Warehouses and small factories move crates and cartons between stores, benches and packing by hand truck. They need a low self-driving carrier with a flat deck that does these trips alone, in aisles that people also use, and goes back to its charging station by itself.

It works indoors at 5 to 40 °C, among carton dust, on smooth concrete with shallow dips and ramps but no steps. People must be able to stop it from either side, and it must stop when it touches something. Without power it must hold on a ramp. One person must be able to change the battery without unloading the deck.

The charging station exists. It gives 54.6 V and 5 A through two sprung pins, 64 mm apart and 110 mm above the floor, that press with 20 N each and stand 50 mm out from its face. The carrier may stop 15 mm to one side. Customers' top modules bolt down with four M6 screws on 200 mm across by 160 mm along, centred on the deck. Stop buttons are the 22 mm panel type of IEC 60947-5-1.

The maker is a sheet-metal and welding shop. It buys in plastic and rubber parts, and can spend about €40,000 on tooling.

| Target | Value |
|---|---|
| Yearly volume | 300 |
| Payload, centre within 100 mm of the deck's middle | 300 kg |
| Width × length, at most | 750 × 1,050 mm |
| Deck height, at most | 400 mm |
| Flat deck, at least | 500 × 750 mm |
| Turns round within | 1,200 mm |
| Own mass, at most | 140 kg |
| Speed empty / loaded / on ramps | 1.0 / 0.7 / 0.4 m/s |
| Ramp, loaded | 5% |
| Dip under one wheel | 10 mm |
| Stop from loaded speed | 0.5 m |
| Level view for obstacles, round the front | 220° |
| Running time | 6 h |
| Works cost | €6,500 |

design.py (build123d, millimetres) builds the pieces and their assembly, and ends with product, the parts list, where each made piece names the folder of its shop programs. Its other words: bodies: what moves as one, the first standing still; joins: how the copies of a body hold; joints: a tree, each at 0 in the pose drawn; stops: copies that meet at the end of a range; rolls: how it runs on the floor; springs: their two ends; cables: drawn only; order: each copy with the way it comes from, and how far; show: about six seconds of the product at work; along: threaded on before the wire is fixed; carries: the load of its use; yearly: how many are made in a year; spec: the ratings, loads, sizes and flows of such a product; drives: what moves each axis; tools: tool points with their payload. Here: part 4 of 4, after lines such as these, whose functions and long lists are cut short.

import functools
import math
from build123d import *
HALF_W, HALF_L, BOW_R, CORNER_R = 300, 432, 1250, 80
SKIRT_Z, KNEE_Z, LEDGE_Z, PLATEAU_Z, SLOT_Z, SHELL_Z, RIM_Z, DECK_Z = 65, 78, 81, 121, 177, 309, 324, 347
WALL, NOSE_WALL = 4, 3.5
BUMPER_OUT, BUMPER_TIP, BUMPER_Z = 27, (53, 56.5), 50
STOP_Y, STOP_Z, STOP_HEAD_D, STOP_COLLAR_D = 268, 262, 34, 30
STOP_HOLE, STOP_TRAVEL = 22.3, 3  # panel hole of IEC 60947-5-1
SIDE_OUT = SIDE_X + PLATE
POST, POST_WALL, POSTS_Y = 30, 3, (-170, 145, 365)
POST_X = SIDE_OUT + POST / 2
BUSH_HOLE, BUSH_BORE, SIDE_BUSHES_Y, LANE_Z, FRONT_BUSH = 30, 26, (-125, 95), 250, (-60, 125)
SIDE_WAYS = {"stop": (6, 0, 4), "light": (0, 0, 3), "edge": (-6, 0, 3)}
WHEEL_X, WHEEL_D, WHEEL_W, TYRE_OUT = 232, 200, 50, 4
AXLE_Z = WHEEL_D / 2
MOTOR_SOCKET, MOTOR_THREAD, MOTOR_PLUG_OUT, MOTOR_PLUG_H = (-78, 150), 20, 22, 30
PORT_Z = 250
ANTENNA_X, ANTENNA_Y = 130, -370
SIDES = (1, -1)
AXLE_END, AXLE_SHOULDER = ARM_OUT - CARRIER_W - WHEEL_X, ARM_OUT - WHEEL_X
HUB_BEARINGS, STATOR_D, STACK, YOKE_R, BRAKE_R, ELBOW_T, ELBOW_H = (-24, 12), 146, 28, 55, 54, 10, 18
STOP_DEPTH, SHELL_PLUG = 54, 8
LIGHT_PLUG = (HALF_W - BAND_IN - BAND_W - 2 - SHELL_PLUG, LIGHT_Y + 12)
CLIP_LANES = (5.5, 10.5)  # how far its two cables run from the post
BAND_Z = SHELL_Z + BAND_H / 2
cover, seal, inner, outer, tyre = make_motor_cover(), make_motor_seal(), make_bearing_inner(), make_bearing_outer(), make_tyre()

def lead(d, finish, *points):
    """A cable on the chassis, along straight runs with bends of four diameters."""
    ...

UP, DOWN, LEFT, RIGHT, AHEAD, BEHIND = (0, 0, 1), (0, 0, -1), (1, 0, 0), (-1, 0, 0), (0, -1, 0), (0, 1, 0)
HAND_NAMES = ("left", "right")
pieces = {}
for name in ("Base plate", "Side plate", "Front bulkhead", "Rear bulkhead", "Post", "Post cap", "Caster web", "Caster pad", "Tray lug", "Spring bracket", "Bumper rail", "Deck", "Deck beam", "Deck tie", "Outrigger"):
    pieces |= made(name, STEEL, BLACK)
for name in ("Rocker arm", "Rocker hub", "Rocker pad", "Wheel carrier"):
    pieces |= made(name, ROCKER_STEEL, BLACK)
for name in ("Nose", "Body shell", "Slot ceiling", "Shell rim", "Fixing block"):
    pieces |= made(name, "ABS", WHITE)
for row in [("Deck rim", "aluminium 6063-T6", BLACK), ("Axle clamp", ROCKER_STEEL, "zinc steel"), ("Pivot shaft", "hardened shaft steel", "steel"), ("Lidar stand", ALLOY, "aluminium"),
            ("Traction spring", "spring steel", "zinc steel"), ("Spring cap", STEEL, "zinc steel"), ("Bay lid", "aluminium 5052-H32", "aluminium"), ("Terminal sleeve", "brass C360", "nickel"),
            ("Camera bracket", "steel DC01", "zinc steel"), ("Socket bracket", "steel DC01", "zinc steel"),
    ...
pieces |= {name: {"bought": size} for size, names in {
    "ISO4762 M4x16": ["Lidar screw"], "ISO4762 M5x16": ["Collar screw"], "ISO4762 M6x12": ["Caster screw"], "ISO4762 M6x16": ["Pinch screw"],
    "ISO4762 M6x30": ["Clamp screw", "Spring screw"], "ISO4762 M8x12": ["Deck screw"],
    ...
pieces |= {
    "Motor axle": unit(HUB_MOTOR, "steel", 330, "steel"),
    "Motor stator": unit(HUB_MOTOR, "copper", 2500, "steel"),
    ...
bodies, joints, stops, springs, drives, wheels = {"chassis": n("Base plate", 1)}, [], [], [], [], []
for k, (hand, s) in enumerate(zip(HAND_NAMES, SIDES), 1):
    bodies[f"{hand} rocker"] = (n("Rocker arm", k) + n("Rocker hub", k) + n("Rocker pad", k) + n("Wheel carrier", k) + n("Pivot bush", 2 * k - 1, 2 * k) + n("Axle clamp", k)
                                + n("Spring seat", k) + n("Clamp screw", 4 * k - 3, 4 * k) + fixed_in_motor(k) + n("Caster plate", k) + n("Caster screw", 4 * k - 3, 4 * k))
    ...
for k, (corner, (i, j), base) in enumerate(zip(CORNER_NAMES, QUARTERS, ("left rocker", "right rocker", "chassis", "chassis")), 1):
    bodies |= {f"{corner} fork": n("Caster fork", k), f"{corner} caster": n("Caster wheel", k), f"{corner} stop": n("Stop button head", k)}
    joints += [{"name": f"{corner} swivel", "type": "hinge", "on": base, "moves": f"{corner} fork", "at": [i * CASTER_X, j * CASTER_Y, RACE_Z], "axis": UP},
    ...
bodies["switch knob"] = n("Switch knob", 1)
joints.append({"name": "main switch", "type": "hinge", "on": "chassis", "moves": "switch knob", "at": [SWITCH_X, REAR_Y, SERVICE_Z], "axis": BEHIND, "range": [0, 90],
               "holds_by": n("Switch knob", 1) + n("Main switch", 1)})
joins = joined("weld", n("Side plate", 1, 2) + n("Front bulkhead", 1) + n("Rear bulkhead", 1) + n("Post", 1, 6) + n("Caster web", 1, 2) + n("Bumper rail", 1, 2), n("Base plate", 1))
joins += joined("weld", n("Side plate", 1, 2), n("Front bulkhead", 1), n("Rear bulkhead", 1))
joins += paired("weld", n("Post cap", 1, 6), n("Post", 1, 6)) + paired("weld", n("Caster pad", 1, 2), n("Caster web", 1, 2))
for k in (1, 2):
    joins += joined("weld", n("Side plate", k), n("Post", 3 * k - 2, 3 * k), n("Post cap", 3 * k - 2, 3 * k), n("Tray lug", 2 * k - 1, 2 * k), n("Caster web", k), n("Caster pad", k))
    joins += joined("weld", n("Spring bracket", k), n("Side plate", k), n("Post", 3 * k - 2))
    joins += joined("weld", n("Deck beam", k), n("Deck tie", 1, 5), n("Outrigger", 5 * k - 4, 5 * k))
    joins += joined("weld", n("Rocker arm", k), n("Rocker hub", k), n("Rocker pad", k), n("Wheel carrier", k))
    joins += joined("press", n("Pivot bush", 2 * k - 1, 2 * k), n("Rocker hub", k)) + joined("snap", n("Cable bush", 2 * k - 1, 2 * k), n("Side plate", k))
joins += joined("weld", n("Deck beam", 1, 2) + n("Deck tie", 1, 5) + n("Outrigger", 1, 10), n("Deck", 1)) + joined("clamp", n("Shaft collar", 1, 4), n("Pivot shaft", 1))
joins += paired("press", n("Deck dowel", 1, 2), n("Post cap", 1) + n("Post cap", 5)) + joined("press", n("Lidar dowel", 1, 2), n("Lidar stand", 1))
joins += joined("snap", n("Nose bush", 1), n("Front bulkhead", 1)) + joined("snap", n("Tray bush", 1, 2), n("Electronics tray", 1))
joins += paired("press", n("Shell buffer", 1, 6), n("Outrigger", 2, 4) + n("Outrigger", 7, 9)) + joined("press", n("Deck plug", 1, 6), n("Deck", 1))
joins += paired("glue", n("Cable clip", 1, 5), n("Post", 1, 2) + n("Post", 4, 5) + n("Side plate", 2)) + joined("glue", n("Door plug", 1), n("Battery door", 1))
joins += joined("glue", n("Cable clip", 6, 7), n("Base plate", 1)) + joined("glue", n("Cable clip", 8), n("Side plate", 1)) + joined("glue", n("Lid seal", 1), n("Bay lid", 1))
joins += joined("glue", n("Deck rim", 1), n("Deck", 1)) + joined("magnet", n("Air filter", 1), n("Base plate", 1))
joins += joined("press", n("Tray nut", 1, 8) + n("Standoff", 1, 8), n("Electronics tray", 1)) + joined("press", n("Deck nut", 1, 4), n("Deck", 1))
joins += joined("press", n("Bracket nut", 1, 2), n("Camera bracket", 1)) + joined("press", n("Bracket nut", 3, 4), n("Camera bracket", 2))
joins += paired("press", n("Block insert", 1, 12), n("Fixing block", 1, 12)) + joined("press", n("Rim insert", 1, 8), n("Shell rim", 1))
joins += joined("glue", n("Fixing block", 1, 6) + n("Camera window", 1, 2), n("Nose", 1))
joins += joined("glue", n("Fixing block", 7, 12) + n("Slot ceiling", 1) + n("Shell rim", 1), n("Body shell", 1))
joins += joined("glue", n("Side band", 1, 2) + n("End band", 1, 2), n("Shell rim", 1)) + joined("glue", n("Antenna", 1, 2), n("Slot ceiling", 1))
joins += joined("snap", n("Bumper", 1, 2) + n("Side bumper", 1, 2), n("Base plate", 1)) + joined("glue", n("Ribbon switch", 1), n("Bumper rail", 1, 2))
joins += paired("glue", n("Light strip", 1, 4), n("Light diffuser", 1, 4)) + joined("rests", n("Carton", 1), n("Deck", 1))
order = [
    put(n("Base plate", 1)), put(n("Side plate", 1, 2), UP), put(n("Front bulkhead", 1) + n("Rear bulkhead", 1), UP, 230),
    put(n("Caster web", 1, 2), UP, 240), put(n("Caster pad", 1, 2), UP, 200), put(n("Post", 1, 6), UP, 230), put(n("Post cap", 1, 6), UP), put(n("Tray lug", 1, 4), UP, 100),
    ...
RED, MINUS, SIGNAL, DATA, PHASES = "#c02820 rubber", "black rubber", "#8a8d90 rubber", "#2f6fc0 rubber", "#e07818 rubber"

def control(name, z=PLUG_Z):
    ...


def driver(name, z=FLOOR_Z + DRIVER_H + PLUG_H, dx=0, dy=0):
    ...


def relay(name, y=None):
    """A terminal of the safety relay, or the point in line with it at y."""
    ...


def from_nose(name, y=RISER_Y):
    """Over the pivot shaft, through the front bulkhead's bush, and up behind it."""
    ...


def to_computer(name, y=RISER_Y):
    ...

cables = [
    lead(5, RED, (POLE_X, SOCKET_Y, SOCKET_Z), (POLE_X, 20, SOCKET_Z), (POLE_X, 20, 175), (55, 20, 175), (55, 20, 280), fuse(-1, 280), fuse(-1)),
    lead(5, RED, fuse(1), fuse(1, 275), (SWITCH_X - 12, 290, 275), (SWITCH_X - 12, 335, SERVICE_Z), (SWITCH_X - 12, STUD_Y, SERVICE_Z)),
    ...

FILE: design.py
for hand, s in zip(HAND_NAMES, SIDES):
    elbow_x, plug_x, inside, (y, z) = s * (WHEEL_X + AXLE_END - ELBOW_T / 2), s * (SIDE_OUT + MOTOR_PLUG_OUT), s * (SIDE_OUT - 12), MOTOR_SOCKET
    across = [(113, -167, z + 4)] if s > 0 else [(-113, -160, z + 4), (65, -160, z + 4), (65, -160, PORT_Z + 7)]
    cables += [
        {"d": 9, "finish": PHASES, "through": [[f"{hand} rocker", [elbow_x, 0, AXLE_Z + ELBOW_H], UP], [f"{hand} rocker", [elbow_x, 0, z + 10], UP],  # the arch takes the rocker's travel
                                               ["chassis", [(elbow_x + plug_x) / 2, y / 2, z + 70], AHEAD], ["chassis", [plug_x, y, z + MOTOR_PLUG_H], DOWN]]},
        lead(6, PHASES, (inside, y, z - 4), (s * 105, y, z - 4), driver(f"{hand} motor", z - 4), driver(f"{hand} motor")),
        lead(4, SIGNAL, (inside, y + 4.5, z + 4), (s * 120, y + 4.5, z + 4), driver(f"{hand} encoder", z + 4), driver(f"{hand} encoder")),
        lead(3, MINUS, (inside, y - 4.5, z + 4), (s * 113, y - 4.5, z + 4), *across, relay(f"{hand} brake", -167 if s > 0 else -138), relay(f"{hand} brake")),
        lead(2, MINUS, (s * ANTENNA_X, ANTENNA_Y, SLOT_Z + WALL + 5), (s * ANTENNA_X, ANTENNA_Y, 200), (FRONT_BUSH[0] + s * 10, -285, 200),
             *from_nose(f"{hand} antenna", -199), *to_computer(f"{hand} antenna", -202)),
    ]
    for end, j, bush_y in zip(("front", "rear"), (-1, 1), SIDE_BUSHES_Y):
        def out_of_frame(kind, inner, outer):
            """From its plug on the control board through the side plate's bush and the clip on a post."""
            name, y = f"{hand} {end} {kind}", bush_y + j * SIDE_WAYS[kind][0]
            forward = [(s * inner, control(name)[1] - (0 if s > 0 else 28), LANE_Z + 1)] if j < 0 else []
            return [control(name), control(name, LANE_Z + 1), *forward, (s * inner, y, LANE_Z), (outer, y, LANE_Z), (outer, j * 195, LANE_Z)]

        near, far = (s * (POST_X + POST / 2 + lane) for lane in CLIP_LANES)
        cables += [
            lead(4, SIGNAL, *out_of_frame("stop", 122, near), (near, j * 235, STOP_Z), (near, j * STOP_Y, STOP_Z), (s * (HALF_W - STOP_DEPTH), j * STOP_Y, STOP_Z)),
            lead(3, MINUS, *out_of_frame("light", 128, far), (far, j * 245, BAND_Z), (far, j * LIGHT_PLUG[1], BAND_Z), (s * LIGHT_PLUG[0], j * LIGHT_PLUG[1], BAND_Z)),
        ]

product = {
    "name": "Logistics AGV carrier chassis, 300 kg",
    "yearly": 300,
    "pieces": pieces,
    "bodies": bodies,
    "joins": joins,
    "joints": joints,
    "stops": stops,
    "springs": springs,
    "drives": drives,
    "tools": [{"on": "Deck-1", "at": [0, 0, DECK_Z], "payload_kg": 300}],
    "carries": [{"on": ["Deck-1"], "newtons": 2950}],
    "rolls": {"along": AHEAD, "wheels": wheels},
    "cables": cables,
    "order": order,
    "show": [{"light": True, "seconds": 0.4},
             {"move": {"left front swivel": 180, "right front swivel": 180}, "seconds": 0.8},
             {"move": {"roll": 800}, "seconds": 2},
             {"move": {"left front swivel": 0, "right front swivel": 0, "left rear swivel": 180, "right rear swivel": 180}, "seconds": 0.8},
             {"move": {"roll": 0}, "seconds": 2},
             {"move": {"left front stop": STOP_TRAVEL}, "seconds": 0.3}],
    "spec": {"size": [2 * (HALF_W + BUMPER_OUT), 2 * (HALF_L + BUMPER_OUT), None], "grams": 115000, "volts": 48, "watts": 850, "run_hours": 6},
}
